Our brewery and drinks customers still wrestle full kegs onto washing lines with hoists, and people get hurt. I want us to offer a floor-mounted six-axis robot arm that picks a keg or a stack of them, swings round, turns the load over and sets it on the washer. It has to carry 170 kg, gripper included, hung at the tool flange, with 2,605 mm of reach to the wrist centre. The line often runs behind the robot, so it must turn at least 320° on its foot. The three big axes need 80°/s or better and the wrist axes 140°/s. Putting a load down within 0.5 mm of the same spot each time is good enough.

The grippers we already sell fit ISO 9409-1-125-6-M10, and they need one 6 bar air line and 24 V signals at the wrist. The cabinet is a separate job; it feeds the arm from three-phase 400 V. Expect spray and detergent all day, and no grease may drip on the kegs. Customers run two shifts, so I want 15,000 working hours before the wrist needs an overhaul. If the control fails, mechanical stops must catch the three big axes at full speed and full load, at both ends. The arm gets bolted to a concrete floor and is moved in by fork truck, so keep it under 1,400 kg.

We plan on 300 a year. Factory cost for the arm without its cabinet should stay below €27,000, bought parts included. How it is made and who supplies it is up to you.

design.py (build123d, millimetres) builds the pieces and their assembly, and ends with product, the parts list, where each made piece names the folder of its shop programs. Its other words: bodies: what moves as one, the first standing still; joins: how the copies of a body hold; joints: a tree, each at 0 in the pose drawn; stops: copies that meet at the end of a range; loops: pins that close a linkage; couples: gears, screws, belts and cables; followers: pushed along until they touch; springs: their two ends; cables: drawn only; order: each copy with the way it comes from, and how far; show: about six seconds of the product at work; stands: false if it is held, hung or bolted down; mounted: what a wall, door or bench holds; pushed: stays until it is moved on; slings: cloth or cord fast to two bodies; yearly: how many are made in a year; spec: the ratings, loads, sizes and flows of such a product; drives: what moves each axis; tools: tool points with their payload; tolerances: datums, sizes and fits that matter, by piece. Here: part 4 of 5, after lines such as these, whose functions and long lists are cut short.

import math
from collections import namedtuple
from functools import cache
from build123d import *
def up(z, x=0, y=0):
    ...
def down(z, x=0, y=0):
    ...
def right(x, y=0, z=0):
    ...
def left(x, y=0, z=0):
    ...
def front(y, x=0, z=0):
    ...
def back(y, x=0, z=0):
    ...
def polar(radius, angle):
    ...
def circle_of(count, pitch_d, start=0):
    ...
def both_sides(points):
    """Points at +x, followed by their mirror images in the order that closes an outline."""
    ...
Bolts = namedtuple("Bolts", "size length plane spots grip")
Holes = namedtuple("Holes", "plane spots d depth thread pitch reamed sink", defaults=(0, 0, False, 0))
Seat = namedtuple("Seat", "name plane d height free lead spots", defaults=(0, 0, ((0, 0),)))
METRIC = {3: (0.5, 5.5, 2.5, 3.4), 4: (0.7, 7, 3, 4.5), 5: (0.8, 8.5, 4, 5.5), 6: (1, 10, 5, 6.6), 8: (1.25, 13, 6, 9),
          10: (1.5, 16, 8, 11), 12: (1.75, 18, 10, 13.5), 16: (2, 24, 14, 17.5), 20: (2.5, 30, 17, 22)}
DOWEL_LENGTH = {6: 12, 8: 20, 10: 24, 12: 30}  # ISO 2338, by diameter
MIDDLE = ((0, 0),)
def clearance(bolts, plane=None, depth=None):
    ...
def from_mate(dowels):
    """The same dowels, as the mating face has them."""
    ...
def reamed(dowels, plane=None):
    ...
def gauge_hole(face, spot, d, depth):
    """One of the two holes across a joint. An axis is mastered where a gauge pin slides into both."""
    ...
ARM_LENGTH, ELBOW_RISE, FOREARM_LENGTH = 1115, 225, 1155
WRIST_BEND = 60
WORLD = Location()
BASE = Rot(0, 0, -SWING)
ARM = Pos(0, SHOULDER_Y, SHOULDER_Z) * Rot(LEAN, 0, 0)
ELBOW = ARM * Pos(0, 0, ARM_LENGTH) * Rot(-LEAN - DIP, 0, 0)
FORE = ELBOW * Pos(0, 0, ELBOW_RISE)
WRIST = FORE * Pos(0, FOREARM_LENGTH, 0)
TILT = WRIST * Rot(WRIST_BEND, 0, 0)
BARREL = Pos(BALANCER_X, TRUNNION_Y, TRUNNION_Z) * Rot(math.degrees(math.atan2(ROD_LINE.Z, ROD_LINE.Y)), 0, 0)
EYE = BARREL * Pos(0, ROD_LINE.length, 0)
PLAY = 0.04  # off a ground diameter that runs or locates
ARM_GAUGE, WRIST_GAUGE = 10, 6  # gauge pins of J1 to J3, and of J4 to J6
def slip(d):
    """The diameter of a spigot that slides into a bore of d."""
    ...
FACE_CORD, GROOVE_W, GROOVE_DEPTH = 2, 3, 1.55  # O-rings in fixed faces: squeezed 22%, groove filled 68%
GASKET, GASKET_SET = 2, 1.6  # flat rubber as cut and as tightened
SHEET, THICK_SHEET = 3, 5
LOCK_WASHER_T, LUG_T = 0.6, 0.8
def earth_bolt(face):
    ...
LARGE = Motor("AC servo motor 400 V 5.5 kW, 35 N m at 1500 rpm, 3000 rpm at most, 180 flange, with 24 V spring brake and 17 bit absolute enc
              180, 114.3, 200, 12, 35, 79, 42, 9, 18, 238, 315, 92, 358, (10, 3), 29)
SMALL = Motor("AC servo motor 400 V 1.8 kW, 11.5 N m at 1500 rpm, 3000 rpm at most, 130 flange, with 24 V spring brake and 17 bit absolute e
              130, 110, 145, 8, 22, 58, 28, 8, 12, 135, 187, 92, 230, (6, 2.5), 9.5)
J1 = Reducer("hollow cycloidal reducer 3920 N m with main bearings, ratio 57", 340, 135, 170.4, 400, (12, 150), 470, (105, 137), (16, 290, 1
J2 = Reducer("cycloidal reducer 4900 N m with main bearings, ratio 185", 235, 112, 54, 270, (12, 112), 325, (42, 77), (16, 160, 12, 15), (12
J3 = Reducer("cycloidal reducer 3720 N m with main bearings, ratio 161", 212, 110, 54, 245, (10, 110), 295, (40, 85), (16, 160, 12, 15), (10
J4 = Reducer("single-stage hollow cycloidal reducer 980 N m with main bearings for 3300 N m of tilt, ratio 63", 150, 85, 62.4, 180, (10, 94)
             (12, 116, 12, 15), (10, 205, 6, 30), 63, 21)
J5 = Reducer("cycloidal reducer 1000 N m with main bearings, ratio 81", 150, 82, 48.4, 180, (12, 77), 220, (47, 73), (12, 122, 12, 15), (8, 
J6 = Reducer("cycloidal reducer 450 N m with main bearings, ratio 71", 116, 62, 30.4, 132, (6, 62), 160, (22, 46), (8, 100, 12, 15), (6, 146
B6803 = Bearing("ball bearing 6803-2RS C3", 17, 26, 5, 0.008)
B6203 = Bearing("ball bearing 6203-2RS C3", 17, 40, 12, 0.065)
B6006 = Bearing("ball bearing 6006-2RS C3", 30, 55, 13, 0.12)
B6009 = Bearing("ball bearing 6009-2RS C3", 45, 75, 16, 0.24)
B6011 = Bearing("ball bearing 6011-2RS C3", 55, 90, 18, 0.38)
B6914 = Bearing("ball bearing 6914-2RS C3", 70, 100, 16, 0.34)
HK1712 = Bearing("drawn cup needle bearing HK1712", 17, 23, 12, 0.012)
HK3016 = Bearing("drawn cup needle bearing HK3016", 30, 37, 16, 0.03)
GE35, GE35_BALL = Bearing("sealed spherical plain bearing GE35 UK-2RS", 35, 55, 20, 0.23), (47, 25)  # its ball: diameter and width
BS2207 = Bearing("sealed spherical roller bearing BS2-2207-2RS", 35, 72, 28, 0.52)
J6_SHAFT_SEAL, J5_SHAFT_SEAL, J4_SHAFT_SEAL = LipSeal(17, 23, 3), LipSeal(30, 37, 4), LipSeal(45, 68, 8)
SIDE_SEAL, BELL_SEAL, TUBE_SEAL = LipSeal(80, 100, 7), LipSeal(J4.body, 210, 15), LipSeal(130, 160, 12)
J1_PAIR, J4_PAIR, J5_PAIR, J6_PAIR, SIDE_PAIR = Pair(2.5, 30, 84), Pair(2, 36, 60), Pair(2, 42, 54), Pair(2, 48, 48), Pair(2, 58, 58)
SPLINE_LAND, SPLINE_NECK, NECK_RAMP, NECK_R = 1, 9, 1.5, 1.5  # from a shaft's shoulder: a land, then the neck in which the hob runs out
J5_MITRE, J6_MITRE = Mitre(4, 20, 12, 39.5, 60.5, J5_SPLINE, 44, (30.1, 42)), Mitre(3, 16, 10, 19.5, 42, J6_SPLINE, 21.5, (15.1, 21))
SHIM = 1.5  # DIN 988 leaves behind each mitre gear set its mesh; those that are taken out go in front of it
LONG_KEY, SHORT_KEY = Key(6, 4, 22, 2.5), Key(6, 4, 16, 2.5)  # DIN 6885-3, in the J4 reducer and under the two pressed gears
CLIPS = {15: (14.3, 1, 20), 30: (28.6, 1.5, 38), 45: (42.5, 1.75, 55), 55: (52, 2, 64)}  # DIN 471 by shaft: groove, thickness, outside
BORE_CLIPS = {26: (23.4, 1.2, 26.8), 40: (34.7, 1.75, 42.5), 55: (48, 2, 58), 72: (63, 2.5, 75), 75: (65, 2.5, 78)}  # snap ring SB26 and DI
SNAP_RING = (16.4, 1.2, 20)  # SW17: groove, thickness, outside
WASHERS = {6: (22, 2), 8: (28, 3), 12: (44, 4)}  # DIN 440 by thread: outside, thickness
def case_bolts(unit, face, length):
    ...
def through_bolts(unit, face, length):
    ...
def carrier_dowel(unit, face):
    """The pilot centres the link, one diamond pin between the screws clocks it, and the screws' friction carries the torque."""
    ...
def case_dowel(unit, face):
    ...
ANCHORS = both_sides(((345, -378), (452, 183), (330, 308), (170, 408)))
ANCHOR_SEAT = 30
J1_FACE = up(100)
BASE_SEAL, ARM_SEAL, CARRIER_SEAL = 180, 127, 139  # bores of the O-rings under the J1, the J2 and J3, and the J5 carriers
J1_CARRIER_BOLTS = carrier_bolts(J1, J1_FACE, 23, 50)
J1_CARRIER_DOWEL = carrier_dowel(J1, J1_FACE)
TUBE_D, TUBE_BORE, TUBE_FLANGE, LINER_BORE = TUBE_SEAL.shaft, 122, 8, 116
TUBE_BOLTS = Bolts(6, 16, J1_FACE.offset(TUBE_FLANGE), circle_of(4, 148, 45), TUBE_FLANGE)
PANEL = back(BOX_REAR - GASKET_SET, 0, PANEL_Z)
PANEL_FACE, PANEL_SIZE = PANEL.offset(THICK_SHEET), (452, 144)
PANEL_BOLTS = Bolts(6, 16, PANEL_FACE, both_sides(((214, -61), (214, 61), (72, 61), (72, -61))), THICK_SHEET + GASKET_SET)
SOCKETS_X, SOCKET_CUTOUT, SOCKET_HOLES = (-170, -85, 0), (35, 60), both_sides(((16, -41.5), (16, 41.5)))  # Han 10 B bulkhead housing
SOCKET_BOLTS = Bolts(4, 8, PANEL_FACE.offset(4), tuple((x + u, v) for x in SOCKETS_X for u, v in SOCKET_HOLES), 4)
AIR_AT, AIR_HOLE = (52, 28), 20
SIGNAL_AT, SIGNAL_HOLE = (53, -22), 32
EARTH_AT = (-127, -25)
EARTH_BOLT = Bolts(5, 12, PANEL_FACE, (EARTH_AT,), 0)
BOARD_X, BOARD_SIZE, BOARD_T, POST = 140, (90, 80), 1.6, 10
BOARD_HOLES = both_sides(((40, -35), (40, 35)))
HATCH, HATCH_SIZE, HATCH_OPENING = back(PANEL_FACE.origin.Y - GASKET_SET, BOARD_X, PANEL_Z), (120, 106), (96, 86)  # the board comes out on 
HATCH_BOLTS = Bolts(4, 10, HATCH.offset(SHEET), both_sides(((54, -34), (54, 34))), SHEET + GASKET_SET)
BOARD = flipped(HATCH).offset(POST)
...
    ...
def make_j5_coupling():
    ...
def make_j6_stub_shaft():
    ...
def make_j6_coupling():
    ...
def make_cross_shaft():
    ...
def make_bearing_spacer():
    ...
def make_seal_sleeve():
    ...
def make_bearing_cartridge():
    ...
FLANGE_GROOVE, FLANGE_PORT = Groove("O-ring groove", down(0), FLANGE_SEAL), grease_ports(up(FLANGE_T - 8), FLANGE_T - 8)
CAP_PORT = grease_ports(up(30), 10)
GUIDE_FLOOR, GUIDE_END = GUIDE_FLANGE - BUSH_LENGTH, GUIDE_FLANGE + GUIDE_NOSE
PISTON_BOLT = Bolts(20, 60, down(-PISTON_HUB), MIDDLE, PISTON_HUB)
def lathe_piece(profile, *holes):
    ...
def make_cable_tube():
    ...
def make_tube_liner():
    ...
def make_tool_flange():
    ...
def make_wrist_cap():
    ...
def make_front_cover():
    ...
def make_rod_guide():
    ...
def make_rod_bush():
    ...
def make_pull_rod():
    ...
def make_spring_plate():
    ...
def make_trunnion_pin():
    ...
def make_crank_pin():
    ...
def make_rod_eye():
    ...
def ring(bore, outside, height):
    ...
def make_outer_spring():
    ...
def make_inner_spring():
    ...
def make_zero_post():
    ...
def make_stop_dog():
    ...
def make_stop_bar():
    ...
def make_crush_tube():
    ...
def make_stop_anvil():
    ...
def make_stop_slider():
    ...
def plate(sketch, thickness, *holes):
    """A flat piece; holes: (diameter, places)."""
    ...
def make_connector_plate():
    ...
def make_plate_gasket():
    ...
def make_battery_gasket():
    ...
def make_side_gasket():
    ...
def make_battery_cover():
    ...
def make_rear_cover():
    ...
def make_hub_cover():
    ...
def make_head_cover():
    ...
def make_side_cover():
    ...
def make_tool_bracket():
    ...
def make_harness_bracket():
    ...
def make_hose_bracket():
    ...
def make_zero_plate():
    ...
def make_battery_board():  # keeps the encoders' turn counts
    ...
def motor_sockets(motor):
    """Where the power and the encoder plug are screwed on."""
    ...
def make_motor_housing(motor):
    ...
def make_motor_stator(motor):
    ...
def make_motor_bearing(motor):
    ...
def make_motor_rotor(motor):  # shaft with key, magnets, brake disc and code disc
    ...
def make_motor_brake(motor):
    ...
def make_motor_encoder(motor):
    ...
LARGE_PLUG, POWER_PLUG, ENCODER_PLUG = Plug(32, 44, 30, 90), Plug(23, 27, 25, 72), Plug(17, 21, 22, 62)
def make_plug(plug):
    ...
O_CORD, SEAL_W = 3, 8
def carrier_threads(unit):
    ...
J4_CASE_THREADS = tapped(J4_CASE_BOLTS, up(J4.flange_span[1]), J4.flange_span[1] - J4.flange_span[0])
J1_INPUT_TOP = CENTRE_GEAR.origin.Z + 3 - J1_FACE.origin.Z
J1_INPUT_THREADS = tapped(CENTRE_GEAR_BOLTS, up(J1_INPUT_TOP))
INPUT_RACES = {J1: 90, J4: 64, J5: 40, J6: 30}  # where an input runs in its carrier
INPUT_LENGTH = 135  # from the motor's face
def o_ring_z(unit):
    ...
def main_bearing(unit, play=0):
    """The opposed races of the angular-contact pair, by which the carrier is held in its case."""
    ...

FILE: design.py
def make_reducer_case(unit):
    (start, end), (near, far), r, body = unit.body_span, unit.flange_span, unit.carrier / 2 + 0.03, slip(unit.body) / 2
    with BuildPart() as case:
        turned(((r, start + SEAL_W), (r + 4.97, start + SEAL_W), (r + 4.97, start), (body, start, -1), (body, near), (unit.flange / 2, near, -1), (unit.flange / 2, far, -1), (body, far),
                (body, end, -1), (r, end), *reversed(main_bearing(unit, 0.05))))
        add(ring(unit.body - 4.8, unit.body + 1, 4.2).moved(Pos(0, 0, o_ring_z(unit) - 2.1)), mode=CUT)
        if unit in (J4, J5):  # these turn by their case, whose end wall carries the input
            wall, (_, pitch_d, count, first) = unit.length + 1, unit.inner
            turned(((r, end - 9), (r + 4, end - 9), (r + 4, wall + 3), (unit.bore / 2, wall + 3), (unit.bore / 2, wall), (r, wall)))
            drill(Holes(up(wall + 3), circle_of(count, pitch_d, first - WRIST_BEND * (unit is J5)), 20, 4))
        drill(J4_CASE_THREADS if unit is J4 else clearance(case_bolts(unit, Plane.XY, 0)), reamed(from_mate(case_dowel(unit, Plane.XY))))
        if unit is J6:
            drill(gauge_hole(down(near), J6_GAUGE, WRIST_GAUGE, 10))
    return case.part


def make_reducer_carrier(unit):
    r, pilot = (unit.carrier - PLAY) / 2, slip(unit.carrier) / 2
    with BuildPart() as carrier:
        turned(((unit.bore / 2, 0), (pilot, 0, -0.5), (pilot, 7), (r, 7), *main_bearing(unit), (r, unit.length, -0.5), (unit.bore / 2, unit.length)))
        if unit in INPUT_RACES:
            boss(up(INPUT_RACES[unit] - 0.03), unit.bore + 8, 8.06, CUT)
        if unit in (J4, J5):
            bolts = through_bolts(unit, Plane.XY, 0)
            machine(Seat("counterbores", bolts.plane, METRIC[bolts.size][1] + 1, bolts.size, spots=bolts.spots))
            drill(clearance(bolts)._replace(d=bolts.size + 1))  # ISO 273, fine
        else:
            drill(carrier_threads(unit))
        drill(reamed(from_mate(carrier_dowel(unit, Plane.XY))))
    return carrier.part


def input_journal(unit, start, race, end):
    r = unit.bore / 2 - 0.04
    return (r, start), (r, race), (r + 4, race), (r + 4, race + 8), (r, race + 8), (r, end)


def make_j1_input():
    return lathe_piece(((CENTRE_GEAR_BORE / 2, 50), *input_journal(J1, 50, INPUT_RACES[J1], J1.length), (slip(CENTRE_GEAR_PILOT) / 2, J1.length),
                        (slip(CENTRE_GEAR_PILOT) / 2, J1_INPUT_TOP, -0.5), (CENTRE_GEAR_BORE / 2, J1_INPUT_TOP)), J1_INPUT_THREADS)


@cache
def make_input_gear():
    """The J2 and J3 reducers' sun gear, which sits on the motor's shaft."""
    with BuildPart() as gear:
        turned(((LARGE.shaft / 2, LARGE.neck, -0.5), (26, LARGE.neck), (26, INPUT_LENGTH, -1), (6.75, INPUT_LENGTH), (6.75, LARGE.reach + 2), (LARGE.shaft / 2, LARGE.reach + 2)))
        cut_keyway(LARGE.shaft, LARGE.key, LARGE.reach)
    return gear.part


def make_j4_input():
    end = J4.length + 4
    with BuildPart() as sleeve:
        turned(((J4_R, 2, -0.5), *input_journal(J4, 2, INPUT_RACES[J4], end), (J4_R, end, -1.5)))
        cut_keyway(J4_WHEEL.bore, LOW_KEY, end)
    return sleeve.part


def stub_input(unit, mitre, race, end):
    """A reducer's input shaft, splined for a mitre gear and measured from that gear's apex."""
    tip, shoulder, clip = mitre.spline.tip, mitre.heel + SHIM, CLIPS[round(mitre.spline.tip)][1]
    with BuildPart() as shaft:
        turned(to_axis(((tip / 2, mitre.nose - 3 * clip, -0.5), *clip_groove(tip, mitre.nose - clip), (tip / 2, shoulder), *input_journal(unit, shoulder, race, end))))
        cut_shaft_spline(mitre.spline, 0, shoulder - SPLINE_LAND)
    return shaft.part


def make_j5_input():
    face = J5_FACE.origin.X
    return stub_input(J5, J5_MITRE, face + INPUT_RACES[J5], face + J5.length + 4)


def make_j6_input():
    face = J6_FACE.origin.Y - CROSS_Y
    return stub_input(J6, J6_MITRE, face - INPUT_RACES[J6] - 8, face - 4)


# ---------------------------------------------------------------- bought pieces: standard parts

@cache
def make_screw(size, length):
    _, head, key, _ = METRIC[size]
    with BuildPart() as screw:
        turned(to_axis(((size / 2, -length, -min(0.6, 0.12 * size)), (size / 2, 0), (head / 2, 0), (head / 2, size, -size / 10))))
        with BuildSketch(up(size)):
            RegularPolygon(key / 2, 6, major_radius=False)
        extrude(amount=-0.55 * size, mode=CUT)
    return screw.part


@cache
def make_dowel(d):
    r = (d + 0.01) / 2  # m6
    return lathe_piece(to_axis(((r, 0, -d / 10), (r, DOWEL_LENGTH[d], -d / 10))))


def make_diamond_pin(d):
    """An m6 shank, and a head that bears on two lands along y and leaves the hole free along x."""
    shank, head, half = (d + 0.01) / 2, (d - PLAY) / 2, DOWEL_LENGTH[d] / 2
    with BuildPart() as pin:
        turned(to_axis(((shank, 0, -d / 10), (shank, half), (head, half), (head, 2 * half, -d / 10))))
        with BuildSketch(up(half)):
            Circle(d)
            Polygon(*both_sides(((d / 8, -d / 2), (d / 3, 0), (d / 8, d / 2))), align=None, mode=CUT)
        extrude(amount=half, mode=CUT)
    return pin.part


@cache
def make_screw_plug(size, length, head):
    with BuildPart() as plug:
        turned(to_axis(((size / 2, -length, -0.6), (size / 2, 0), (head / 2, 0), (head / 2, 4, -0.8))))
        with BuildSketch(up(4)):
            RegularPolygon(size / 4, 6, major_radius=False)
        extrude(amount=-6, mode=CUT)
    return plug.part


def make_taper_plug():  # its 1:16 taper is left off
    with BuildPart() as plug:
        turned(to_axis(((4, -8, -0.6), (4, 0, -0.4))))
        with BuildSketch():
            RegularPolygon(2, 6, major_radius=False)
        extrude(amount=-4, mode=CUT)
    return plug.part


def hexagon_nut(flats, height, bore):
    with BuildPart(mode=Mode.PRIVATE) as nut:
        with BuildSketch():
            RegularPolygon(flats / 2, 6, major_radius=False)
            Circle(bore / 2, mode=CUT)
        extrude(amount=height)
    return nut.part


def raceway(bearing, play=0):
    r, w = (bearing.bore + 0.3 * (bearing.outside - bearing.bore)) / 2 + play, bearing.width
    floor = r - min(1.2, w / 10)
    return (r, 0.25 * w), (floor, 0.35 * w), (floor, 0.65 * w), (r, 0.75 * w)


@cache
def make_inner_ring(bearing):
    track, bore, w = raceway(bearing), (bearing.bore - 0.01) / 2, bearing.width  # 0.01 tight on its shaft
    return lathe_piece(((bore, 0, -0.3), (track[0][0], 0), *track, (track[0][0], w), (bore, w, -0.3)))


@cache
def make_outer_ring(bearing):
    """With the balls and both seals."""
    inner, race, outer = ((bearing.bore + share * (bearing.outside - bearing.bore)) / 2 for share in (0.3, 0.75, 1))
    w = bearing.width
    return lathe_piece(((inner + 0.03, 0.6), (race, 0.6), (race, 0), (outer, 0, -0.3), (outer, w, -0.3), (race, w), (race, w - 0.6), (inner + 0.03, w - 0.6),
                        *reversed(raceway(bearing, 0.03))))


@cache
def make_bearing_ball():
    d, width = GE35_BALL
    with BuildPart() as ball:
        Sphere(d / 2)
        Cylinder(d, width, mode=Mode.INTERSECT)
        Hole(GE35.bore / 2)
    return ball.part


@cache
def make_ball_race():
    with BuildPart() as race:
        turned(to_axis(plain_bore(GE35.outside, GE35.width)), up(-GE35.width / 2))
        Sphere((GE35_BALL[0] + PLAY) / 2, mode=CUT)
    return race.part


def make_needle_bearing(bearing):
    return ring(bearing.bore + 0.04, bearing.outside, bearing.width)


def make_lip_seal(shaft, outside, width):
    t = min(1, width / 7)
    lip, r = shaft / 2 - 0.2 * t, outside / 2
    return lathe_piece(((lip + t, 0), (r, 0), (r, width), (r - 1.5 * t, width), (r - 1.5 * t, 2 * t), (lip + 2.5 * t, 2 * t), (lip + 2 * t, width - t), (lip, width - 2 * t)))


def make_o_ring(unit):
    with BuildPart() as seal:
        Torus((unit.body - 4.8 + O_CORD) / 2, O_CORD / 2)
    return seal.part

def make_face_seal(bore):
    """An O-ring in its groove, under the face at z = 0."""
    with BuildPart() as seal, Locations(up(-GROOVE_DEPTH / 2)):
        Torus((bore + FACE_CORD) / 2, FACE_CORD / 2)
    return seal.part


@cache
def make_key(key):
    with BuildPart() as part:
        with BuildSketch(right(-key.sunk)):
            SlotOverall(key.length, key.width, rotation=90)
        extrude(amount=key.height)
    return part.part


@cache
def make_circlip(bore, thickness, outside):  # the eyes for the pliers are left off
    with BuildPart() as clip:
        add(ring(bore, outside, thickness))
        Box(outside, 3, 3 * thickness, align=(Align.MAX, Align.CENTER, Align.CENTER), mode=CUT)
    return clip.part


@cache
def make_eye_bolt():
    with BuildPart() as bolt:
        turned(to_axis(((4, -13, -0.6), (4, 0), (10, 0), (10, 3), (6, 7))))
        with Locations(right(0, 0, 18)):
            Torus(14, 4)
    return bolt.part


@cache
def make_buffer(size):
    with BuildPart() as buffer:
        extrude(rectangle(size.width, size.depth, 4), size.height)
        machine(Seat("counterbores", up(BUFFER_PLATE), 11, size.height, spots=BUFFER_HOLES))
        drill(clearance(buffer_bolts(Plane.XY)))
    return buffer.part


@cache
def make_round_buffer():
    d, height = ROUND_BUFFER
    return lathe_piece(to_axis(((3, -10, -0.6), (3, 0), (d / 2, 0), (d / 2, height, 2))))


@cache
def make_drain_fitting():
    with BuildPart() as fitting:
        turned(((2.5, -7), (4, -7, -0.6), (4, 0), (6.5, 0), (6.5, 20, -1), (2.5, 20)))
        add(hexagon_nut(14, 7, 10))
    return fitting.part


def make_grease_nipple():
    with BuildPart() as nipple:
        turned(to_axis(((4, -5.5, -0.6), (4, 0), (2.4, 5), (2.4, 6), (3.25, 7), (2, 9.5))))
        add(hexagon_nut(9, 3, 4))
    return nipple.part


@cache
def make_base_socket():
    """Bulkhead housing with its insert, and the hood of the cabinet's cable latched on."""
    with BuildPart() as socket:
        add(plate(rectangle(43, 93, 3), 4, (4.5, SOCKET_HOLES)))
        extrude(rectangle(43, 73, 4), 28)
        slab(rectangle(41, 71, 6), up(28), 52, 3)
        slab(rectangle(53, 16, 2), up(14, 0, 30), 24)
        slab(rectangle(53, 16, 2), up(14, 0, -30), 24)
        boss(up(80), 32, 18)
        extrude(rectangle(SOCKET_CUTOUT[0] - 1, SOCKET_CUTOUT[1] - 1, 2), -16)
    return socket.part


@cache
def make_bulkhead(bore, neck=AIR_HOLE):
    """A fitting whose threaded neck passes a sheet; its nut is a piece of its own."""
    with BuildPart() as fitting:
        turned(((bore / 2, -18), (neck / 2, -18, -1), (neck / 2, 0), (neck / 2 - 1, 0), (neck / 2 - 1, 26, -1), (bore / 2, 26)))
        add(hexagon_nut(neck + 4, 7, neck - 4))
    return fitting.part


def make_exit_grommet():
    """A rubber strip that lines the lower arm's cable opening."""
    (length, width), face = CABLE_EXIT, right(-460, 0, CABLE_EXIT_Z)
    with BuildPart() as strip:
        slab(rectangle(width, length, 36), face, 80)
        slab(rectangle(width - 6, length - 6, 33), face, 80, mode=CUT)
        slab(rectangle(2 * width, 2 * length, 0), face.offset(28).rotated((0, 5, 0)), 20, mode=Mode.INTERSECT)
    return strip.part


def make_clip(bore, width, height):
    """A hinged clip on a post with an M8 stud."""
    with BuildPart() as clip:
        boss(right(-width / 2, 0, height), bore + 10, width)
        turned(to_axis(((4, -12, -0.6), (4, 0), (width / 2 - 1, 0), (width / 2 - 1, height - bore / 2 - 1))))
        boss(right(-width / 2, 0, height), bore, width, CUT)
    return clip.part


def make_earth_lug():
    with BuildPart() as lug:
        add(plate(outline(((-5, -5, 4.9), (5, -5), (9, -2), (16, -2), (16, 2), (9, 2), (5, 5), (-5, 5, 4.9))), LUG_T, (5.3, MIDDLE)))
        boss(right(9, 0, 3.5), 6.5, 9)
    return lug.part


@cache
def hose_line():
    """The hose's middle line in the forearm's frame: straight through each holder."""
    along, onward = Vector(0, HOLDER_W, 0), Vector(0, *polar(HOLDER_W, WRIST_BEND))
    first, second = ((FORE.inverse() * holder * lift(HOLDER_HEIGHT)).position for holder in HOSE_HOLDERS)
    with BuildLine(mode=Mode.PRIVATE) as line:
        Line(first - along, first + along)
        Spline(first + along, *HOSE_BOW, second - onward, tangents=(along, onward))
        Line(second - onward, second + onward)
    return line.wire()


def make_ribbed_hose():
    line = hose_line()
    count = 3 * round(line.length / HOSE_PITCH) + 1
    planes = [Plane(line @ (k / count), x_dir=Vector(0, 0, 1).cross(line % (k / count)), z_dir=line % (k / count)) for k in range(count + 1)]
    with BuildPart() as hose:
        for r, mode in ((HOSE_D / 2, Mode.ADD), (HOSE_D / 2 - HOSE_WALL, CUT)):
            add(Solid.make_loft([Wire.make_circle(r - HOSE_RIB * (k % 3 == 2), plane) for k, plane in enumerate(planes)], ruled=True), mode=mode)
    return hose.part


# ---------------------------------------------------------------- where things sit

OVER = Rot(180, 0, 0)


def at(frame, plane, turn=0, along=0):
    return frame * plane.location * Rot(0, 0, turn) * Pos(0, 0, along)


def on(frame, plane, spots):
    return [frame * plane.location * Pos(*spot) for spot in spots]


def lift(height):
    return Pos(0, 0, height)


def on_j4(y, r=0):
    """A place on the forearm's axis, or a key's place on a shaft of radius r."""
    return at(FORE, front(y, r))


def meshing(pair, angle):
    """The turn of a pinion that stands at this angle from its wheel's first tooth."""
    return angle + 180 + 180 / pair.pinion + angle * pair.wheel / pair.pinion


WRIST_PAIRS, WRIST_PINIONS = (J4_PAIR, J5_PAIR, J6_PAIR), (J4_PINION, J5_PINION, J6_PINION)
LARGE_AT = (at(WORLD, J1_MOTOR), at(WORLD, J2_MOTOR, 180), at(ELBOW, J3_MOTOR, 90))
SMALL_AT = tuple(at(ELBOW, face, turn) for face, turn in zip(WRIST_MOTORS, (-90, 0, 0)))
LARGE_ROTORS = (at(WORLD, J1_MOTOR, meshing(J1_PAIR, J1_MOTOR_ANGLE)), *LARGE_AT[1:])
SMALL_ROTORS = tuple(at(ELBOW, face, meshing(pair, -angle)) for face, pair, angle in zip(WRIST_MOTORS, WRIST_PAIRS, WRIST_MOTOR_ANGLES))
MOTORS = (*((LARGE, place) for place in LARGE_AT), *((SMALL, place) for place in SMALL_AT))
POWER_PLUGS = tuple(at(place, motor_sockets(motor)[0], turn) for (motor, place), turn in zip(MOTORS, (0, 180, 0, -90, -90, -90)))
ENCODER_PLUGS = tuple(at(place, motor_sockets(motor)[1], turn) for (motor, place), turn in zip(MOTORS, (-90, 0, 135, -90, -90, -90)))
# Each reducer: the places of its carrier and of its case
J1_AT, J2_AT, J3_AT = (at(BASE, J1_FACE), at(WORLD, J1_FACE)), (at(ARM, HUB_FACE), at(WORLD, J2_FACE)), (at(ARM, HEAD_FACE), at(ELBOW, J3_FACE))
J4_AT, J5_AT, J6_AT = (at(FORE, J4_FACE),) * 2, (at(WRIST, J5_FACE), at(TILT, J5_FACE)), (at(TILT, J6_FACE),) * 2
# Mitre gears, each from its apex
FIRST_TURN = 180 / J6_MITRE.teeth
SECOND_TURN = 180 / SIDE_PAIR.pinion - FIRST_TURN - WRIST_BEND
LARGE_MITRES = (at(WRIST, back(0)), at(WRIST, right(0), 180 / J5_MITRE.teeth))
CROSS_SHAFTS = (at(WRIST, left(0), FIRST_TURN), at(TILT, left(0, CROSS_Y), SECOND_TURN))
SMALL_MITRES = (at(WRIST, back(0)), *CROSS_SHAFTS, at(TILT, front(CROSS_Y), FIRST_TURN - SECOND_TURN))
CROSS_GEAR_END = CROSS_END + 0.5
CROSS_BEARINGS = [shaft * lift(-x) for shaft in CROSS_SHAFTS for x in CROSS_BEARINGS_X]
CARTRIDGE_BEARINGS = [at(WRIST, front(y)) for y in CARTRIDGE_BEARINGS_Y]
CROSS_CLIPS = [shaft * lift(0.05 - CROSS_SHUT) for shaft in CROSS_SHAFTS]
TRUNNION_BEARINGS, EYE_AT = (at(BARREL, right(TRUNNION_BALL)), at(BARREL, left(-TRUNNION_BALL))), EYE * Rot(0, 90, 0)
STOP_AT = at(BASE, STOP_AXIS)
ANVILS = [STOP_AT * Rot(0, turn, 0) * lift(-STOP_HALF) for turn in (0, 180)]
HOSE_HOLDERS = (at(ELBOW, GEARBOX_HOLDER), at(TILT, TOOL_BRACKET) * Pos(*TOOL_HOLDER) * OVER * Rot(0, 0, 90))
SHAFT_ENDS = (at(FORE, back(J6_WHEEL.y)), at(WRIST, front(-J6_MITRE.nose)), *(shaft * lift(CROSS_GEAR_END) for shaft in CROSS_SHAFTS))
PINION_ENDS = tuple(rotor * OVER * lift(SMALL.neck + gear_length(pinion)) for rotor, pinion in zip(SMALL_ROTORS, WRIST_PINIONS))
J1_PINION_AT = LARGE_ROTORS[0] * OVER * lift(LARGE.neck)
J1_PINION_END = J1_PINION_AT * lift(gear_length(J1_PINION))
GUIDE_AT, ROD_AT, FLANGE_AT = at(BARREL, front(BARREL_FRONT + COVER_T)), at(EYE, front(ROD_END)), J6_AT[0] * OVER
ARM_CLAMPS = (at(BASE, BASE_CLIPS[0]), at(WORLD, TURRET_CLIP), at(ARM, HUB_CLIP))
TURRET_CLAMPS = (at(BASE, BASE_CLIPS[1]), at(WORLD, BRANCH_CLIP))
HEAD_CLAMP = at(ARM, HEAD_COVER.offset(THICK_SHEET)) * Pos(*HEAD_CLIP_AT) * Rot(0, 0, -HEAD_CLIP_ANGLE)
ELBOW_CLAMPS = on(ELBOW, HARNESS_BRACKET.offset(THICK_SHEET), ELBOW_CLIPS)
SIGNAL_PORT = at(BASE, PANEL_FACE) * Pos(*SIGNAL_AT)
DRAIN_FITTINGS = (at(BASE, DRAIN), at(BASE, DRAIN_INLET))
ELBOW_PORTS = [at(ELBOW, HOSE_BRACKET) * right(THICK_SHEET, *port).location for port in HOSE_PORTS]
WRIST_PORTS = on(TILT, TOOL_BRACKET.offset(THICK_SHEET), TOOL_PORTS)
SIGNAL_PORTS, AIR_PORTS = (ELBOW_PORTS[0], WRIST_PORTS[0]), (*on(BASE, PANEL_FACE, (AIR_AT,)), ELBOW_PORTS[1], WRIST_PORTS[1])
ANCHORS_AT = on(BASE, up(ANCHOR_SEAT), ANCHORS)
EARTH_STUD = at(BASE, PANEL) * Pos(*EARTH_AT) * OVER * Rot(0, 0, -90)
EARTH_POINTS = (EARTH_STUD, at(BASE, BASE_EARTH), at(WORLD, TURRET_EARTH), at(ELBOW, ELBOW_EARTH), at(ARM, ARM_EARTH))
GREASE_PORTS = (("base", BASE, (DRAIN_OUTLET,)), ("turret", WORLD, (J2_PORTS,)), ("lower arm", ARM, ARM_PORTS), ("forearm", ELBOW, (J3_PORTS, *GEARBOX_PORTS, CLAMP_HOLES)),
                ("forearm", FORE, (BELL_PORT,)), ("wrist", WRIST, (NECK_PORT, WRIST_PORT)), ("tilt", TILT, (TILT_PORT, *SIDE_PORTS)), ("tilt", at(TILT, right(CAP_X)), (CAP_PORT,)),
                ("flange", FLANGE_AT, (FLANGE_PORT,)))
GREASE_PLUGS = [(body, place) for body, frame, ports in GREASE_PORTS for holes in ports for place in on(frame, holes.plane, holes.spots)]
STUD = 82  # the anchors go on 170 into the floor


def end_screw(size, length, washer=0):
    return Bolts(size, length, up(washer and WASHERS[size][1]), MIDDLE, 0)


# Every set of ISO 4762 screws (class 12.9, set with thread locker): its body, the frame that it is laid out in, and its pattern
# Those that are tapped into aluminium are tightened as class 8.8: M8 to 25, M10 to 50, M12 to 87 N m.
# Friction alone (0.15) then holds 15 kN m at the J3 case, 3.8 at the J4 carrier and 4 at the J5 carrier: 1.7 times the peak torques.
SCREWS = {
    "J1 carrier screw": ("base", BASE, J1_CARRIER_BOLTS), "Cable tube screw": ("base", BASE, TUBE_BOLTS), "Plate screw": ("base", BASE, PANEL_BOLTS),
    "Socket screw": ("base", BASE, SOCKET_BOLTS), "Earth screw": ("base", BASE, EARTH_BOLT), "Board screw": ("base", BASE, BOARD_BOLTS),
    "Spacer screw": ("base", BASE, POST_BOLTS), "Zero post screw": ("base", BASE, MARK_POST_BOLTS), "Battery cover screw": ("base", BASE, HATCH_BOLTS),
    "Anvil screw": ("base", BASE, ANVIL_BOLTS), "Base earth screw": ("base", BASE, earth_bolt(BASE_EARTH)), "Turret earth screw": ("turret", WORLD, earth_bolt(TURRET_EARTH)),
    "Elbow earth screw": ("forearm", ELBOW, earth_bolt(ELBOW_EARTH)), "Arm earth screw": ("lower arm", ARM, earth_bolt(ARM_EARTH)),
    "J1 case screw": ("turret", WORLD, J1_CASE_BOLTS), "J2 case screw": ("turret", WORLD, J2_CASE_BOLTS), "J1 motor screw": ("turret", WORLD, J1_MOTOR_BOLTS),
    "J2 motor screw": ("turret", WORLD, J2_MOTOR_BOLTS), "Right trunnion screw": ("turret", WORLD, TRUNNION_BOLTS[0]), "Left trunnion screw": ("turret", WORLD, TRUNNION_BOLTS[1]),
    "Rear buffer screw": ("turret", WORLD, buffer_bolts(J2_BUFFERS[0])), "Front buffer screw": ("turret", WORLD, buffer_bolts(J2_BUFFERS[1])),
    "Zero plate screw": ("turret", WORLD, MARK_BOLTS), "Stop dog screw": ("turret", WORLD, DOG_BOLTS),
    "Centre gear screw": ("J1 input", WORLD, CENTRE_GEAR_BOLTS), "J1 pinion screw": ("J1 rotor", J1_PINION_END, end_screw(12, 90, True)),
    "J2 input screw": ("J2 rotor", LARGE_ROTORS[1] * OVER * lift(INPUT_LENGTH), end_screw(12, 80)),
    "J3 input screw": ("J3 rotor", LARGE_ROTORS[2] * OVER * lift(INPUT_LENGTH), end_screw(12, 80)),
    "Front cover screw": ("barrel", BARREL, FRONT_COVER_BOLTS), "Rear cover screw": ("barrel", BARREL, REAR_COVER_BOLTS), "Guide screw": ("barrel", BARREL, GUIDE_BOLTS),
    "Rod screw": ("rod", ROD_AT, PISTON_BOLT),
    "J2 carrier screw": ("lower arm", ARM, J2_CARRIER_BOLTS), "J3 carrier screw": ("lower arm", ARM, J3_CARRIER_BOLTS), "Crank pin screw": ("lower arm", ARM, CRANK_BOLTS),
    "Hub cover screw": ("lower arm", ARM, ARM_COVER_BOLTS[0]), "Head cover screw": ("lower arm", ARM, ARM_COVER_BOLTS[1]),
    "Lower buffer screw": ("lower arm", ARM, buffer_bolts(J3_BUFFERS[0])), "Upper buffer screw": ("lower arm", ARM, buffer_bolts(J3_BUFFERS[1])),
    "J3 case screw": ("forearm", ELBOW, J3_CASE_BOLTS), "J3 motor screw": ("forearm", ELBOW, J3_MOTOR_BOLTS),
    **{f"J{4 + k} motor screw": ("forearm", ELBOW, bolts) for k, bolts in enumerate(WRIST_MOTOR_BOLTS)},
    **{f"J{4 + k} pinion screw": (f"J{4 + k} rotor", PINION_ENDS[k], end_screw(8, length, True)) for k, length in enumerate((60, 30, 20))},
    "Forearm screw": ("forearm", FORE, FOREARM_BOLTS), "Harness bracket screw": ("forearm", ELBOW, HARNESS_BRACKET_BOLTS),
    "Hose bracket screw": ("forearm", ELBOW, HOSE_BRACKET_BOLTS), "J4 carrier screw": ("forearm", FORE, J4_CARRIER_BOLTS),
    **{f"{name} screw": (body, end, end_screw(6, 16, True)) for name, body, end in
       zip(("J6 gear", "J6 mitre", "First side gear", "Second side gear"), ("J6 shaft", "J6 shaft", "first cross shaft", "second cross shaft"), SHAFT_ENDS)},
    "J4 case screw": ("wrist", WRIST, J4_CASE_BOLTS), "Cartridge screw": ("wrist", WRIST, CARTRIDGE_BOLTS), "J5 carrier screw": ("wrist", WRIST, J5_CARRIER_BOLTS),
    "J5 case screw": ("tilt", TILT, J5_CASE_BOLTS), "J6 case screw": ("tilt", TILT, J6_CASE_BOLTS), "Side case screw": ("tilt", TILT, SIDE_CASE_BOLTS),
    "Side cover screw": ("tilt", TILT, SIDE_COVER_BOLTS), "Tool bracket screw": ("tilt", TILT, TOOL_BRACKET_BOLTS), "Flange screw": ("flange", TILT, FLANGE_BOLTS),
}
PAINTED_SCREWS = ("J2 case screw", "J3 case screw", "J5 case screw", "Rear cover screw", "Side cover screw")
# Every set of dowels: the same, and the piece that they are driven into
DOWELS = {
    "J1 carrier dowel": ("base", BASE, J1_CARRIER_DOWEL, "Base-1"), "J1 case dowel": ("turret", WORLD, J1_CASE_DOWEL, "Turret-1"),
    "J2 carrier dowel": ("lower arm", ARM, J2_CARRIER_DOWEL, "Lower arm-1"), "J2 case dowel": ("turret", WORLD, J2_CASE_DOWEL, "Turret-1"),
    "J3 carrier dowel": ("lower arm", ARM, J3_CARRIER_DOWEL, "Lower arm-1"), "J3 case dowel": ("forearm", ELBOW, J3_CASE_DOWEL, "Elbow housing-1"),
    "J4 carrier dowel": ("forearm", FORE, J4_CARRIER_DOWEL, "Forearm-1"), "J4 case dowel": ("wrist", WRIST, J4_CASE_DOWEL, "Wrist body-1"),
    "J5 carrier dowel": ("wrist", WRIST, J5_CARRIER_DOWEL, "Wrist body-1"), "J5 case dowel": ("tilt", TILT, J5_CASE_DOWEL, "Tilt housing-1"),
    "J6 carrier dowel": ("flange", TILT, FLANGE_DOWEL, "Tool flange-1"), "J6 case dowel": ("tilt", TILT, J6_CASE_DOWEL, "Tilt housing-1"),
    "Forearm dowel": ("forearm", ELBOW, FOREARM_DOWEL, "Elbow housing-1"), "Side case dowel": ("tilt", TILT, SIDE_ROUND_PIN, "Tilt housing-1"),
    "Side case pin": ("tilt", TILT, SIDE_DIAMOND_PIN, "Tilt housing-1"),
}


def screws(name):
    _, frame, bolts = SCREWS[name]
    return copies(make_screw(bolts.size, bolts.length), on(frame, bolts.plane, bolts.spots))


def dowels(name):
    _, frame, pins, _ = DOWELS[name]
    places = on(frame, pins.plane.offset(-DOWEL_LENGTH[pins.d] / 2), pins.spots)
    if pins.diamond:
        return copies(make_diamond_pin(pins.d), [place * Rot(0, 0, math.degrees(math.atan2(v, u))) for place, (u, v) in zip(places, pins.spots)])
    return copies(make_dowel(pins.d), places)


def copies(piece, places):
    return [place * piece for place in places]


if __name__ == "__main__":
    assembly = Compound(children=[
        BASE * make_base(),  # Base-1
        *copies(lathe_piece(to_axis(((10, -STUD, -0.6), (10, 0)))), [place * lift(STUD - ANCHOR_SEAT) for place in ANCHORS_AT]),  # Anchor stud
        *copies(ring(21, 37, 3), ANCHORS_AT),  # Anchor washer
        *copies(hexagon_nut(30, 18, 20), [place * lift(3) for place in ANCHORS_AT]),  # Anchor nut
        J1_AT[0] * make_cable_tube(),  # Cable tube-1
        J1_AT[0] * make_face_seal(TUBE_D),  # Tube O-ring-1
        J1_AT[0] * make_tube_liner(),  # Tube liner-1
        J1_AT[0] * make_face_seal(BASE_SEAL),  # Base O-ring-1
        J5_AT[0] * make_face_seal(CARRIER_SEAL),  # Carrier O-ring-1
        *copies(make_face_seal(ARM_SEAL), (J2_AT[0], J3_AT[0])),  # Arm O-ring
        *copies(make_face_seal(LARGE.pilot), LARGE_AT),  # Large pilot O-ring
        *copies(make_face_seal(SMALL.pilot), SMALL_AT),  # Wrist pilot O-ring
        at(FORE, front(GEARBOX_FRONT)) * make_face_seal(FOREARM_SPIGOT),  # Forearm O-ring-1
        at(TILT, right(SIDE_FACE, CROSS_Y)) * make_face_seal(SIDE_JOINT_SEAL),  # Side case O-ring-1
        at(TILT, left(CAP_X)) * make_face_seal(J5.body),  # Cap O-ring-1
        J6_AT[0] * make_face_seal(FLANGE_SEAL),  # Flange O-ring-1
        at(BASE, PANEL, along=-GASKET_SET) * make_plate_gasket(),  # Plate gasket-1
        at(BASE, PANEL) * make_connector_plate(),  # Connector plate-1
        *copies(make_base_socket(), on(BASE, PANEL_FACE, [(x, 0) for x in SOCKETS_X])),  # Base socket
        at(BASE, HATCH, along=-GASKET_SET) * make_battery_gasket(),  # Battery gasket-1
        at(BASE, HATCH) * make_battery_cover(),  # Battery cover-1
        *copies(ring(5.3, 10, LOCK_WASHER_T), EARTH_POINTS),  # Earth lock washer
        *copies(make_earth_lug(), [place * lift(LOCK_WASHER_T) for place in EARTH_POINTS]),  # Earth lug
        EARTH_STUD * lift(LOCK_WASHER_T + LUG_T) * hexagon_nut(8, 4.7, 5),  # Earth nut-1
        *copies(hexagon_nut(5.5, POST, 3), on(BASE, BOARD.offset(-POST), BOARD_HOLES)),  # Board spacer
        at(BASE, BOARD) * make_battery_board(),  # Battery board-1
        at(BASE, MARK_POST) * make_zero_post(),  # Zero post-1
        STOP_AT * make_stop_bar(),  # Stop bar-1
        STOP_AT * make_stop_slider(),  # Stop slider-1
        *copies(make_stop_anvil(), ANVILS),  # Stop anvil
        *copies(make_crush_tube(), [anvil * lift(ANVIL_T) for anvil in ANVILS]),  # Crush tube
        *copies(make_round_buffer(), [at(WRIST, face) for face in J5_BUFFERS]),  # Round buffer
        *copies(make_drain_fitting(), DRAIN_FITTINGS),  # Drain fitting
        J1_AT[0] * make_reducer_carrier(J1),  # J1 reducer carrier-1
        J1_AT[1] * make_reducer_case(J1),  # J1 reducer case-1
        J1_AT[1] * make_j1_input(),  # J1 reducer input-1
        J1_AT[1] * lift(J1.body_span[0]) * make_lip_seal(J1.carrier, J1.carrier + 10, SEAL_W),  # J1 lip seal-1
        J1_AT[1] * lift(o_ring_z(J1)) * make_o_ring(J1),  # J1 O-ring-1
        at(WORLD, CENTRE_GEAR) * make_centre_gear(),  # Centre gear-1
        WORLD * make_turret(),  # Turret-1
        at(WORLD, TUBE_SEAL_SEAT) * make_lip_seal(*TUBE_SEAL),  # Tube lip seal-1
        at(WORLD, MARK) * make_zero_plate(),  # Zero plate-1
        at(WORLD, J2_BUFFERS[0]) * make_buffer(REAR_BUFFER),  # Rear buffer-1
        at(WORLD, J2_BUFFERS[1]) * make_buffer(FRONT_BUFFER),  # Front buffer-1
        *copies(make_buffer(ELBOW_BUFFER), [at(ARM, face) for face in J3_BUFFERS]),  # Elbow buffer
        at(WORLD, DOG, along=-DOG_SUNK) * make_stop_dog(),  # Stop dog-1

        *copies(ring(16.2, 20, PLUG_RING), on(WORLD, PLUG_SEAT, DECK_PLUGS.spots)),  # Plug washer
        *copies(make_screw_plug(16, 12, 21), on(WORLD, PLUG_SEAT.offset(PLUG_RING), DECK_PLUGS.spots)),  # Filler plug
        *copies(make_taper_plug(), [place for _, place in GREASE_PLUGS]),  # Grease plug
        *copies(make_motor_housing(LARGE), LARGE_AT),  # Large motor housing
        *copies(make_motor_stator(LARGE), LARGE_AT),  # Large motor stator
        *copies(make_motor_bearing(LARGE), [place * lift(z) for place in LARGE_AT for z in (4, LARGE.seam - 19)]),  # Large motor bearing
        *copies(make_motor_brake(LARGE), LARGE_AT),  # Large motor brake
        *copies(make_motor_encoder(LARGE), LARGE_AT),  # Large motor encoder
        *copies(make_motor_rotor(LARGE), LARGE_ROTORS),  # Large motor rotor
        *copies(make_motor_housing(SMALL), SMALL_AT),  # Wrist motor housing
        *copies(make_motor_stator(SMALL), SMALL_AT),  # Wrist motor stator
        *copies(make_motor_bearing(SMALL), [place * lift(z) for place in SMALL_AT for z in (4, SMALL.seam - 19)]),  # Wrist motor bearing
        *copies(make_motor_brake(SMALL), SMALL_AT),  # Wrist motor brake
        *copies(make_motor_encoder(SMALL), SMALL_AT),  # Wrist motor encoder
        *copies(make_motor_rotor(SMALL), SMALL_ROTORS),  # Wrist motor rotor
        *copies(make_plug(LARGE_PLUG), POWER_PLUGS[:3]),  # Large power plug
        *copies(make_plug(POWER_PLUG), POWER_PLUGS[3:]),  # Power plug
        *copies(make_plug(ENCODER_PLUG), ENCODER_PLUGS),  # Encoder plug
        J1_PINION_AT * make_j1_pinion(),  # J1 pinion-1
        at(WORLD, PINION_BEARING) * make_inner_ring(B6011),  # Pinion bearing inner ring-1
        at(WORLD, PINION_BEARING) * make_outer_ring(B6011),  # Pinion bearing outer ring-1
        J1_PINION_AT * lift(PINION_CLIP) * make_circlip(*CLIPS[55]),  # Circlip 55-1
        J1_PINION_END * ring(13.5, *WASHERS[12]),  # J1 pinion washer-1
        J2_AT[0] * make_reducer_carrier(J2),  # J2 reducer carrier-1
        J2_AT[1] * make_reducer_case(J2),  # J2 reducer case-1
        LARGE_ROTORS[1] * OVER * make_input_gear(),  # J2 reducer input-1
        J2_AT[1] * lift(J2.body_span[0]) * make_lip_seal(J2.carrier, J2.carrier + 10, SEAL_W),  # J2 lip seal-1
        J2_AT[1] * lift(o_ring_z(J2)) * make_o_ring(J2),  # J2 O-ring-1
        ARM * make_lower_arm(),  # Lower arm-1
        at(ARM, HUB_COVER) * make_hub_cover(),  # Hub cover-1
        at(ARM, HUB_COVER) * OVER * make_bulkhead(ARM_BUNDLE, GLAND_THREAD),  # Cable gland-1
        at(ARM, HUB_COVER, along=SHEET) * hexagon_nut(*GLAND_NUT, GLAND_THREAD),  # Gland nut-1
        ARM * make_exit_grommet(),  # Exit grommet-1
        at(ARM, HEAD_COVER) * make_head_cover(),  # Head cover-1
        at(ARM, CRANK_FACE) * make_crank_pin(),  # Crank pin-1
        BARREL * make_barrel(),  # Barrel-1
        at(BARREL, back(BARREL_REAR)) * make_rear_cover(),  # Rear cover-1
        at(BARREL, front(BARREL_FRONT)) * make_front_cover(),  # Front cover-1
        GUIDE_AT * make_rod_guide(),  # Rod guide-1
        GUIDE_AT * lift(GUIDE_FLOOR) * make_rod_bush(),  # Rod bush-1
        GUIDE_AT * lift(GUIDE_END - WIPER_W) * make_lip_seal(ROD_D, BUSH_D, WIPER_W),  # Rod wiper-1
        at(GUIDE_AT, GUIDE_PORT.plane) * make_grease_nipple(),  # Grease nipple-1
        ROD_AT * make_pull_rod(),  # Pull rod-1
        ROD_AT * make_spring_plate(),  # Spring plate-1
        at(EYE, back(-EYE_SHANK)) * hexagon_nut(*ROD_NUT, ROD_THREAD[0]),  # Rod nut-1
        at(BARREL, front(SPRING_FOOT)) * make_outer_spring(),  # Outer spring-1
        at(BARREL, front(SPRING_FOOT + INNER_SPRING.step)) * make_inner_spring(),  # Inner spring-1
        EYE_AT * make_rod_eye(),  # Rod eye-1
        EYE_AT * lift(-BS2207.width / 2) * make_inner_ring(BS2207),  # Eye bearing inner ring-1
        EYE_AT * lift(-BS2207.width / 2) * make_outer_ring(BS2207),  # Eye bearing outer ring-1
        EYE_AT * lift(BS2207.width / 2) * make_circlip(*BORE_CLIPS[72]),  # Eye circlip-1
        *copies(make_bearing_ball(), TRUNNION_BEARINGS),  # Trunnion bearing inner ring
        *copies(make_ball_race(), TRUNNION_BEARINGS),  # Trunnion bearing outer ring
        *copies(make_trunnion_pin(), [face.location for face in TRUNNION_FACES]),  # Trunnion pin
        *copies(make_eye_bolt(), [at(BARREL, face) for face in EYE_BOLTS]),  # Eye bolt
        J3_AT[0] * make_reducer_carrier(J3),  # J3 reducer carrier-1
        J3_AT[1] * make_reducer_case(J3),  # J3 reducer case-1
        LARGE_ROTORS[2] * OVER * make_input_gear(),  # J3 reducer input-1
        J3_AT[1] * lift(J3.body_span[0]) * make_lip_seal(J3.carrier, J3.carrier + 10, SEAL_W),  # J3 lip seal-1
        J3_AT[1] * lift(o_ring_z(J3)) * make_o_ring(J3),  # J3 O-ring-1
        ELBOW * make_elbow_housing(),  # Elbow housing-1
        SMALL_ROTORS[0] * OVER * lift(SMALL.neck) * make_j4_pinion(),  # J4 pinion-1
        SMALL_ROTORS[1] * OVER * lift(SMALL.neck) * make_j5_pinion(),  # J5 pinion-1
        SMALL_ROTORS[2] * OVER * lift(SMALL.neck) * make_j6_pinion(),  # J6 pinion-1
        *copies(ring(9, *WASHERS[8]), PINION_ENDS),  # Pinion washer
        FORE * make_forearm(),  # Forearm-1
        *copies(ring(10.5, 20, 2), on(FORE, FOREARM_WASHERS, FOREARM_BOLTS.spots)),  # Forearm washer
        on_j4(J4_SHAFT[0]) * make_j4_shaft(),  # J4 shaft-1
        on_j4(J5_SHAFT[0]) * make_j5_shaft(),  # J5 shaft-1
        on_j4(J6_SHAFT[0]) * make_j6_shaft(),  # J6 shaft-1
        on_j4(J5_STUB[0]) * make_j5_stub_shaft(),  # J5 stub shaft-1
        on_j4(J6_STUB[0]) * make_j6_stub_shaft(),  # J6 stub shaft-1
        on_j4(J5_COUPLING[0]) * make_j5_coupling(),  # J5 coupling-1
        on_j4(COUPLING[0]) * make_j6_coupling(),  # J6 coupling-1
        on_j4(J4_WHEEL.y) * make_j4_gear(),  # J4 gear-1
        on_j4(J5_WHEEL.y) * make_j5_gear(),  # J5 gear-1
        on_j4(J6_WHEEL.y) * make_j6_gear(),  # J6 gear-1
        on_j4(REAR_BEARING_Y) * make_inner_ring(B6009),  # Forearm bearing inner ring-1
        on_j4(REAR_BEARING_Y) * make_outer_ring(B6009),  # Forearm bearing outer ring-1
        on_j4(REAR_BEARING_Y) * OVER * make_circlip(*BORE_CLIPS[75]),  # Forearm circlip-1
        *copies(make_lip_seal(*J4_SHAFT_SEAL), (on_j4(SHAFT_SEALS_Y[0]) * OVER, on_j4(SHAFT_SEALS_Y[1]))),  # J4 shaft seal
        on_j4(J5_BEARING_Y) * make_inner_ring(B6006),  # J5 rear bearing inner ring-1
        on_j4(J5_BEARING_Y) * make_outer_ring(B6006),  # J5 rear bearing outer ring-1
        on_j4(J6_BEARING_Y) * make_inner_ring(B6203),  # J6 rear bearing inner ring-1
        on_j4(J6_BEARING_Y) * make_outer_ring(B6203),  # J6 rear bearing outer ring-1
        on_j4(STUB_BEARING_Y) * make_inner_ring(B6803),  # Stub bearing inner ring-1
        on_j4(STUB_BEARING_Y) * make_outer_ring(B6803),  # Stub bearing outer ring-1
        on_j4(J4_SHAFT[1]) * OVER * make_needle_bearing(HK3016),  # J5 shaft bearing-1
        *copies(make_needle_bearing(HK1712), (on_j4(J5_SHAFT[1]) * OVER, on_j4(STUB_NEEDLE_Y))),  # J6 shaft bearing
        on_j4(J4_SHAFT[0] + J5_SHAFT_SEAL.width) * OVER * make_lip_seal(*J5_SHAFT_SEAL),  # J5 shaft seal-1
        on_j4(J5_SHAFT[0] + J6_SHAFT_SEAL.width) * OVER * make_lip_seal(*J6_SHAFT_SEAL),  # J6 shaft seal-1
        *copies(make_circlip(*BORE_CLIPS[40]), (*CROSS_CLIPS, on_j4(J6_BEARING_Y) * OVER)),  # Bore circlip
        on_j4(J5_BEARING_Y) * OVER * make_circlip(*BORE_CLIPS[55]),  # Large bore circlip-1
        on_j4(STUB_BEARING_Y) * OVER * make_circlip(*BORE_CLIPS[26]),  # Bore snap ring-1
        *copies(make_circlip(*SNAP_RING), map(on_j4, SNAP_RINGS_Y)),  # Snap ring
        *copies(ring(6.6, *WASHERS[6]), SHAFT_ENDS),  # End washer
        on_j4(J4_CLIP_Y) * make_circlip(*CLIPS[45]),  # Circlip 45-1
        *copies(make_circlip(*CLIPS[30]), (on_j4(J5_CLIP_Y), on_j4(J5_STUB_CLIP), LARGE_MITRES[1] * lift(J5_MITRE.nose - CLIPS[30][1]))),  # Circlip 30
        *copies(make_circlip(*CLIPS[15]), [gear * lift(CROSS_CLIP) for gear in SMALL_MITRES[1:]]),  # Circlip 15
        *copies(ring(*J5_MITRE.shim, SHIM), [gear * lift(J5_MITRE.heel) for gear in LARGE_MITRES]),  # Large shim
        *copies(ring(*J6_MITRE.shim, SHIM), [gear * lift(J6_MITRE.heel) for gear in SMALL_MITRES]),  # Small shim
        on_j4(J4_INPUT_KEY_Y, J4_R) * make_key(LONG_KEY),  # Long key-1
        *copies(make_key(SHORT_KEY), (on_j4(J4_GEAR_KEY_Y, J4_R), on_j4(J5_GEAR_KEY_Y, J5_R))),  # Short key
        J4_AT[0] * make_reducer_carrier(J4),  # J4 reducer carrier-1
        J4_AT[1] * make_reducer_case(J4),  # J4 reducer case-1
        J4_AT[0] * make_j4_input(),  # J4 reducer input-1
        at(FORE, back(J4_SEAL_Y + BELL_SEAL.width)) * make_lip_seal(*BELL_SEAL),  # J4 lip seal-1
        J4_AT[1] * lift(o_ring_z(J4)) * make_o_ring(J4),  # J4 O-ring-1
        WRIST * make_wrist_body(),  # Wrist body-1
        *copies(ring(10.5, 20, 2), on(WRIST, J4_WASHERS, J4_CASE_BOLTS.spots)),  # J4 case washer
        at(WRIST, front(CARTRIDGE_REAR)) * make_bearing_cartridge(),  # Bearing cartridge-1
        *copies(make_inner_ring(B6006), CARTRIDGE_BEARINGS),  # Cartridge bearing inner ring
        *copies(make_outer_ring(B6006), CARTRIDGE_BEARINGS),  # Cartridge bearing outer ring
        *copies(make_large_mitre_gear(), LARGE_MITRES),  # Large mitre gear
        *copies(make_small_mitre_gear(), SMALL_MITRES),  # Small mitre gear
        *copies(make_cross_shaft(), [shaft * lift(CROSS_NOSE) for shaft in CROSS_SHAFTS]),  # Cross shaft
        *copies(make_inner_ring(B6203), CROSS_BEARINGS),  # Cross bearing inner ring
        *copies(make_outer_ring(B6203), CROSS_BEARINGS),  # Cross bearing outer ring
        *copies(make_bearing_spacer(), [bearing * lift(B6203.width) for bearing in CROSS_BEARINGS[::2]]),  # Bearing spacer
        *copies(make_side_gear(), [shaft * lift(CROSS_GEAR_END) * OVER for shaft in CROSS_SHAFTS]),  # Side gear
        J5_AT[0] * make_reducer_carrier(J5),  # J5 reducer carrier-1
        J5_AT[1] * make_reducer_case(J5),  # J5 reducer case-1
        LARGE_MITRES[1] * make_j5_input(),  # J5 reducer input-1
        J5_AT[1] * lift(J5.body_span[0]) * make_lip_seal(J5.carrier, J5.carrier + 10, SEAL_W),  # J5 lip seal-1
        J5_AT[1] * lift(o_ring_z(J5)) * make_o_ring(J5),  # J5 O-ring-1
        at(TILT, right(CAP_X)) * make_wrist_cap(),  # Wrist cap-1
        TILT * make_tilt_housing(),  # Tilt housing-1
        TILT * make_side_case(),  # Side case-1
        at(TILT, left(SIDE_RIM)) * make_side_gasket(),  # Side gasket-1
        at(TILT, left(SIDE_RIM - GASKET_SET)) * make_side_cover(),  # Side cover-1
        at(WRIST, right(SIDE_BEARING_X)) * make_inner_ring(B6914),  # Side bearing inner ring-1
        at(WRIST, right(SIDE_BEARING_X)) * make_outer_ring(B6914),  # Side bearing outer ring-1
        at(WRIST, left(SIDE_BOSS)) * make_seal_sleeve(),  # Seal sleeve-1
        at(TILT, left(SIDE_BOSS)) * make_lip_seal(*SIDE_SEAL),  # Side lip seal-1
        J6_AT[0] * make_reducer_carrier(J6),  # J6 reducer carrier-1
        J6_AT[1] * make_reducer_case(J6),  # J6 reducer case-1
        SMALL_MITRES[3] * make_j6_input(),  # J6 reducer input-1
        J6_AT[1] * lift(J6.body_span[0]) * make_lip_seal(J6.carrier, J6.carrier + 10, SEAL_W),  # J6 lip seal-1
        J6_AT[1] * lift(o_ring_z(J6)) * make_o_ring(J6),  # J6 O-ring-1
        FLANGE_AT * make_tool_flange(),  # Tool flange-1
        FORE * make_ribbed_hose(),  # Ribbed hose-1
        *copies(make_clip(HOSE_D, HOLDER_W, HOLDER_HEIGHT), HOSE_HOLDERS),  # Hose holder
        *copies(make_clip(ARM_BUNDLE, CLIP_W, CLIP_POST), ARM_CLAMPS),  # Arm cable clamp
        *copies(make_clip(TURRET_BUNDLE, CLIP_W, CLIP_POST), TURRET_CLAMPS),  # J1 cable clamp
        HEAD_CLAMP * make_clip(ARM_BUNDLE, CLIP_W, HEAD_CLIP_POST),  # Head cable clamp-1
        *copies(make_clip(ARM_BUNDLE, CLIP_W, ELBOW_CLIP_POST), ELBOW_CLAMPS),  # Elbow cable clamp
        *copies(hexagon_nut(13, 6.8, 8), [clamp * OVER * lift(THICK_SHEET) for clamp in (HEAD_CLAMP, *ELBOW_CLAMPS, HOSE_HOLDERS[1])]),  # Clamp nut
        at(ELBOW, HARNESS_BRACKET) * make_harness_bracket(),  # Harness bracket-1
        SIGNAL_PORT * make_bulkhead(28, SIGNAL_HOLE),  # Signal socket-1
        SIGNAL_PORT * OVER * lift(THICK_SHEET) * hexagon_nut(36, 4, SIGNAL_HOLE),  # Signal socket nut-1
        at(ELBOW, HOSE_BRACKET) * make_hose_bracket(),  # Hose bracket-1
        at(TILT, TOOL_BRACKET) * make_tool_bracket(),  # Tool bracket-1
        *copies(make_bulkhead(10), AIR_PORTS),  # Air fitting
        *copies(make_bulkhead(8), SIGNAL_PORTS),  # Tool socket
        *copies(hexagon_nut(24, 4, AIR_HOLE), [port * lift(-THICK_SHEET - 4) for port in (*AIR_PORTS, *SIGNAL_PORTS)]),  # Fitting nut
        *screws("J1 carrier screw"),  # J1 carrier screw
        *screws("Cable tube screw"),  # Cable tube screw
        *screws("Plate screw"),  # Plate screw
        *screws("Socket screw"),  # Socket screw
        *screws("Earth screw"),  # Earth screw
        *screws("Board screw"),  # Board screw
        *screws("Spacer screw"),  # Spacer screw
        *screws("Zero post screw"),  # Zero post screw
        *screws("Battery cover screw"),  # Battery cover screw
        *screws("Anvil screw"),  # Anvil screw
        *screws("Base earth screw"),  # Base earth screw
        *screws("Turret earth screw"),  # Turret earth screw
        *screws("Elbow earth screw"),  # Elbow earth screw
        *screws("J1 case screw"),  # J1 case screw
        *screws("J2 case screw"),  # J2 case screw
        *screws("J1 motor screw"),  # J1 motor screw
        *screws("J2 motor screw"),  # J2 motor screw
        *screws("Right trunnion screw"),  # Right trunnion screw
        *screws("Left trunnion screw"),  # Left trunnion screw
        *screws("Rear buffer screw"),  # Rear buffer screw
        *screws("Front buffer screw"),  # Front buffer screw
        *screws("Zero plate screw"),  # Zero plate screw
        *screws("Stop dog screw"),  # Stop dog screw
        *screws("Centre gear screw"),  # Centre gear screw
        *screws("J1 pinion screw"),  # J1 pinion screw
        *screws("J2 input screw"),  # J2 input screw
        *screws("J3 input screw"),  # J3 input screw
        *screws("Front cover screw"),  # Front cover screw
        *screws("Rear cover screw"),  # Rear cover screw
        *screws("Guide screw"),  # Guide screw
        *screws("Rod screw"),  # Rod screw
        *screws("J2 carrier screw"),  # J2 carrier screw
        *screws("J3 carrier screw"),  # J3 carrier screw
        *screws("Crank pin screw"),  # Crank pin screw
        *screws("Hub cover screw"),  # Hub cover screw
        *screws("Head cover screw"),  # Head cover screw
        *screws("Arm earth screw"),  # Arm earth screw
        *screws("Lower buffer screw"),  # Lower buffer screw
        *screws("Upper buffer screw"),  # Upper buffer screw
        *screws("J3 case screw"),  # J3 case screw
        *screws("J3 motor screw"),  # J3 motor screw
        *screws("J4 motor screw"),  # J4 motor screw
        *screws("J5 motor screw"),  # J5 motor screw
        *screws("J6 motor screw"),  # J6 motor screw
        *screws("J4 pinion screw"),  # J4 pinion screw
        *screws("J5 pinion screw"),  # J5 pinion screw
        *screws("J6 pinion screw"),  # J6 pinion screw
        *screws("Forearm screw"),  # Forearm screw
        *screws("Harness bracket screw"),  # Harness bracket screw
        *screws("Hose bracket screw"),  # Hose bracket screw
        *screws("J4 carrier screw"),  # J4 carrier screw
        *screws("J6 gear screw"),  # J6 gear screw
        *screws("J6 mitre screw"),  # J6 mitre screw
        *screws("First side gear screw"),  # First side gear screw
        *screws("Second side gear screw"),  # Second side gear screw
        *screws("J4 case screw"),  # J4 case screw
        *screws("Cartridge screw"),  # Cartridge screw
        *screws("J5 carrier screw"),  # J5 carrier screw
        *screws("J5 case screw"),  # J5 case screw
        *screws("J6 case screw"),  # J6 case screw
        *screws("Side case screw"),  # Side case screw
        *screws("Side cover screw"),  # Side cover screw
        *screws("Tool bracket screw"),  # Tool bracket screw
        *screws("Flange screw"),  # Flange screw
        *dowels("J1 carrier dowel"),  # J1 carrier dowel
        *dowels("J1 case dowel"),  # J1 case dowel
        *dowels("J2 carrier dowel"),  # J2 carrier dowel
        *dowels("J2 case dowel"),  # J2 case dowel
        *dowels("J3 carrier dowel"),  # J3 carrier dowel
        *dowels("J3 case dowel"),  # J3 case dowel
        *dowels("J4 carrier dowel"),  # J4 carrier dowel
        *dowels("J4 case dowel"),  # J4 case dowel
        *dowels("J5 carrier dowel"),  # J5 carrier dowel
        *dowels("J5 case dowel"),  # J5 case dowel
        *dowels("J6 carrier dowel"),  # J6 carrier dowel
        *dowels("J6 case dowel"),  # J6 case dowel
        *dowels("Forearm dowel"),  # Forearm dowel
        *dowels("Side case dowel"),  # Side case dowel
        *dowels("Side case pin"),  # Side case pin
    ])


# ---------------------------------------------------------------- harness

BEND, TRUNK_BEND = 3.7, 60  # least radius of a cable, in diameters, and the radius of a bundle's middle line
MOVING_BEND = 150  # of the bundles between their clamps at J1, J2 and J3: ten diameters of the thickest lead
J2_LOOP_X = HUB_COVER.origin.X - 18 - MOVING_BEND  # the loop's outermost run; its last bend ends at the gland
J3_LOOP_LEGS, J3_LOOP_CORNER = (185, 245), (-510, 230, ARM_LENGTH + 65)  # straight on from the head's clamp and from the elbow's, and the corner between them
ORANGE, GREEN, SHEATH, BLUE, EARTH_GREEN = "#e2601c plastic", "#3f9a5c plastic", "#8d8a84 plastic", "#1c2c52 plastic", "#9ab520 plastic"
INSERT_Y = PANEL_FACE.origin.Y + 16
TOOL_LOOP = (80, 75)  # from the hose's end to the wrist's ports: ahead of their bracket, and above it
# start: its contact on the connector plate; run: how far it goes straight on where its bundle ends; tail: its corners from there
Lead = namedtuple("Lead", "d finish start run tail")


def corners(body, frame, *points):
    return [(body, (frame * Pos(*point)).position) for point in points]


def stations(route, radius):
    """Runs straight from corner to corner, and round each of them on an arc."""
    found = [(*route[0], (route[1][1] - route[0][1]).normalized())]
    for (_, a), (body, corner), (_, b) in zip(route, route[1:], route[2:]):
        before, after = (corner - a).normalized(), (b - corner).normalized()
        half = math.radians(before.get_angle(after)) / 2
        middle, leg = (body, corner + (after - before) * radius * math.tan(half / 2) / (2 * math.cos(half)), (before + after).normalized()), radius * math.tan(half)
        found += [(body, corner - before * leg, before), middle, (body, corner + after * leg, after)] if half > 0.1 else [middle]
    return [*found, (*route[-1], (route[-1][1] - route[-2][1]).normalized())]


def beside(trunk, x, z):
    """The stations of a cable in a bundle, which starts along the base's y."""
    shift, before, moved = (BASE * Pos(x, 0, z)).position, trunk[0][2], []
    for body, point, heading in trunk:
        shift -= (before + heading) * (shift.dot(heading) / (1 + before.dot(heading)))
        before = heading
        moved.append((body, point + shift, heading))
    return moved


def laid(d, finish, line):
    return {"d": d, "finish": finish, "through": [[body, list(point), list(heading)] for body, point, heading in line]}


def cable(d, finish, route):
    return laid(d, finish, stations(route, BEND * d))
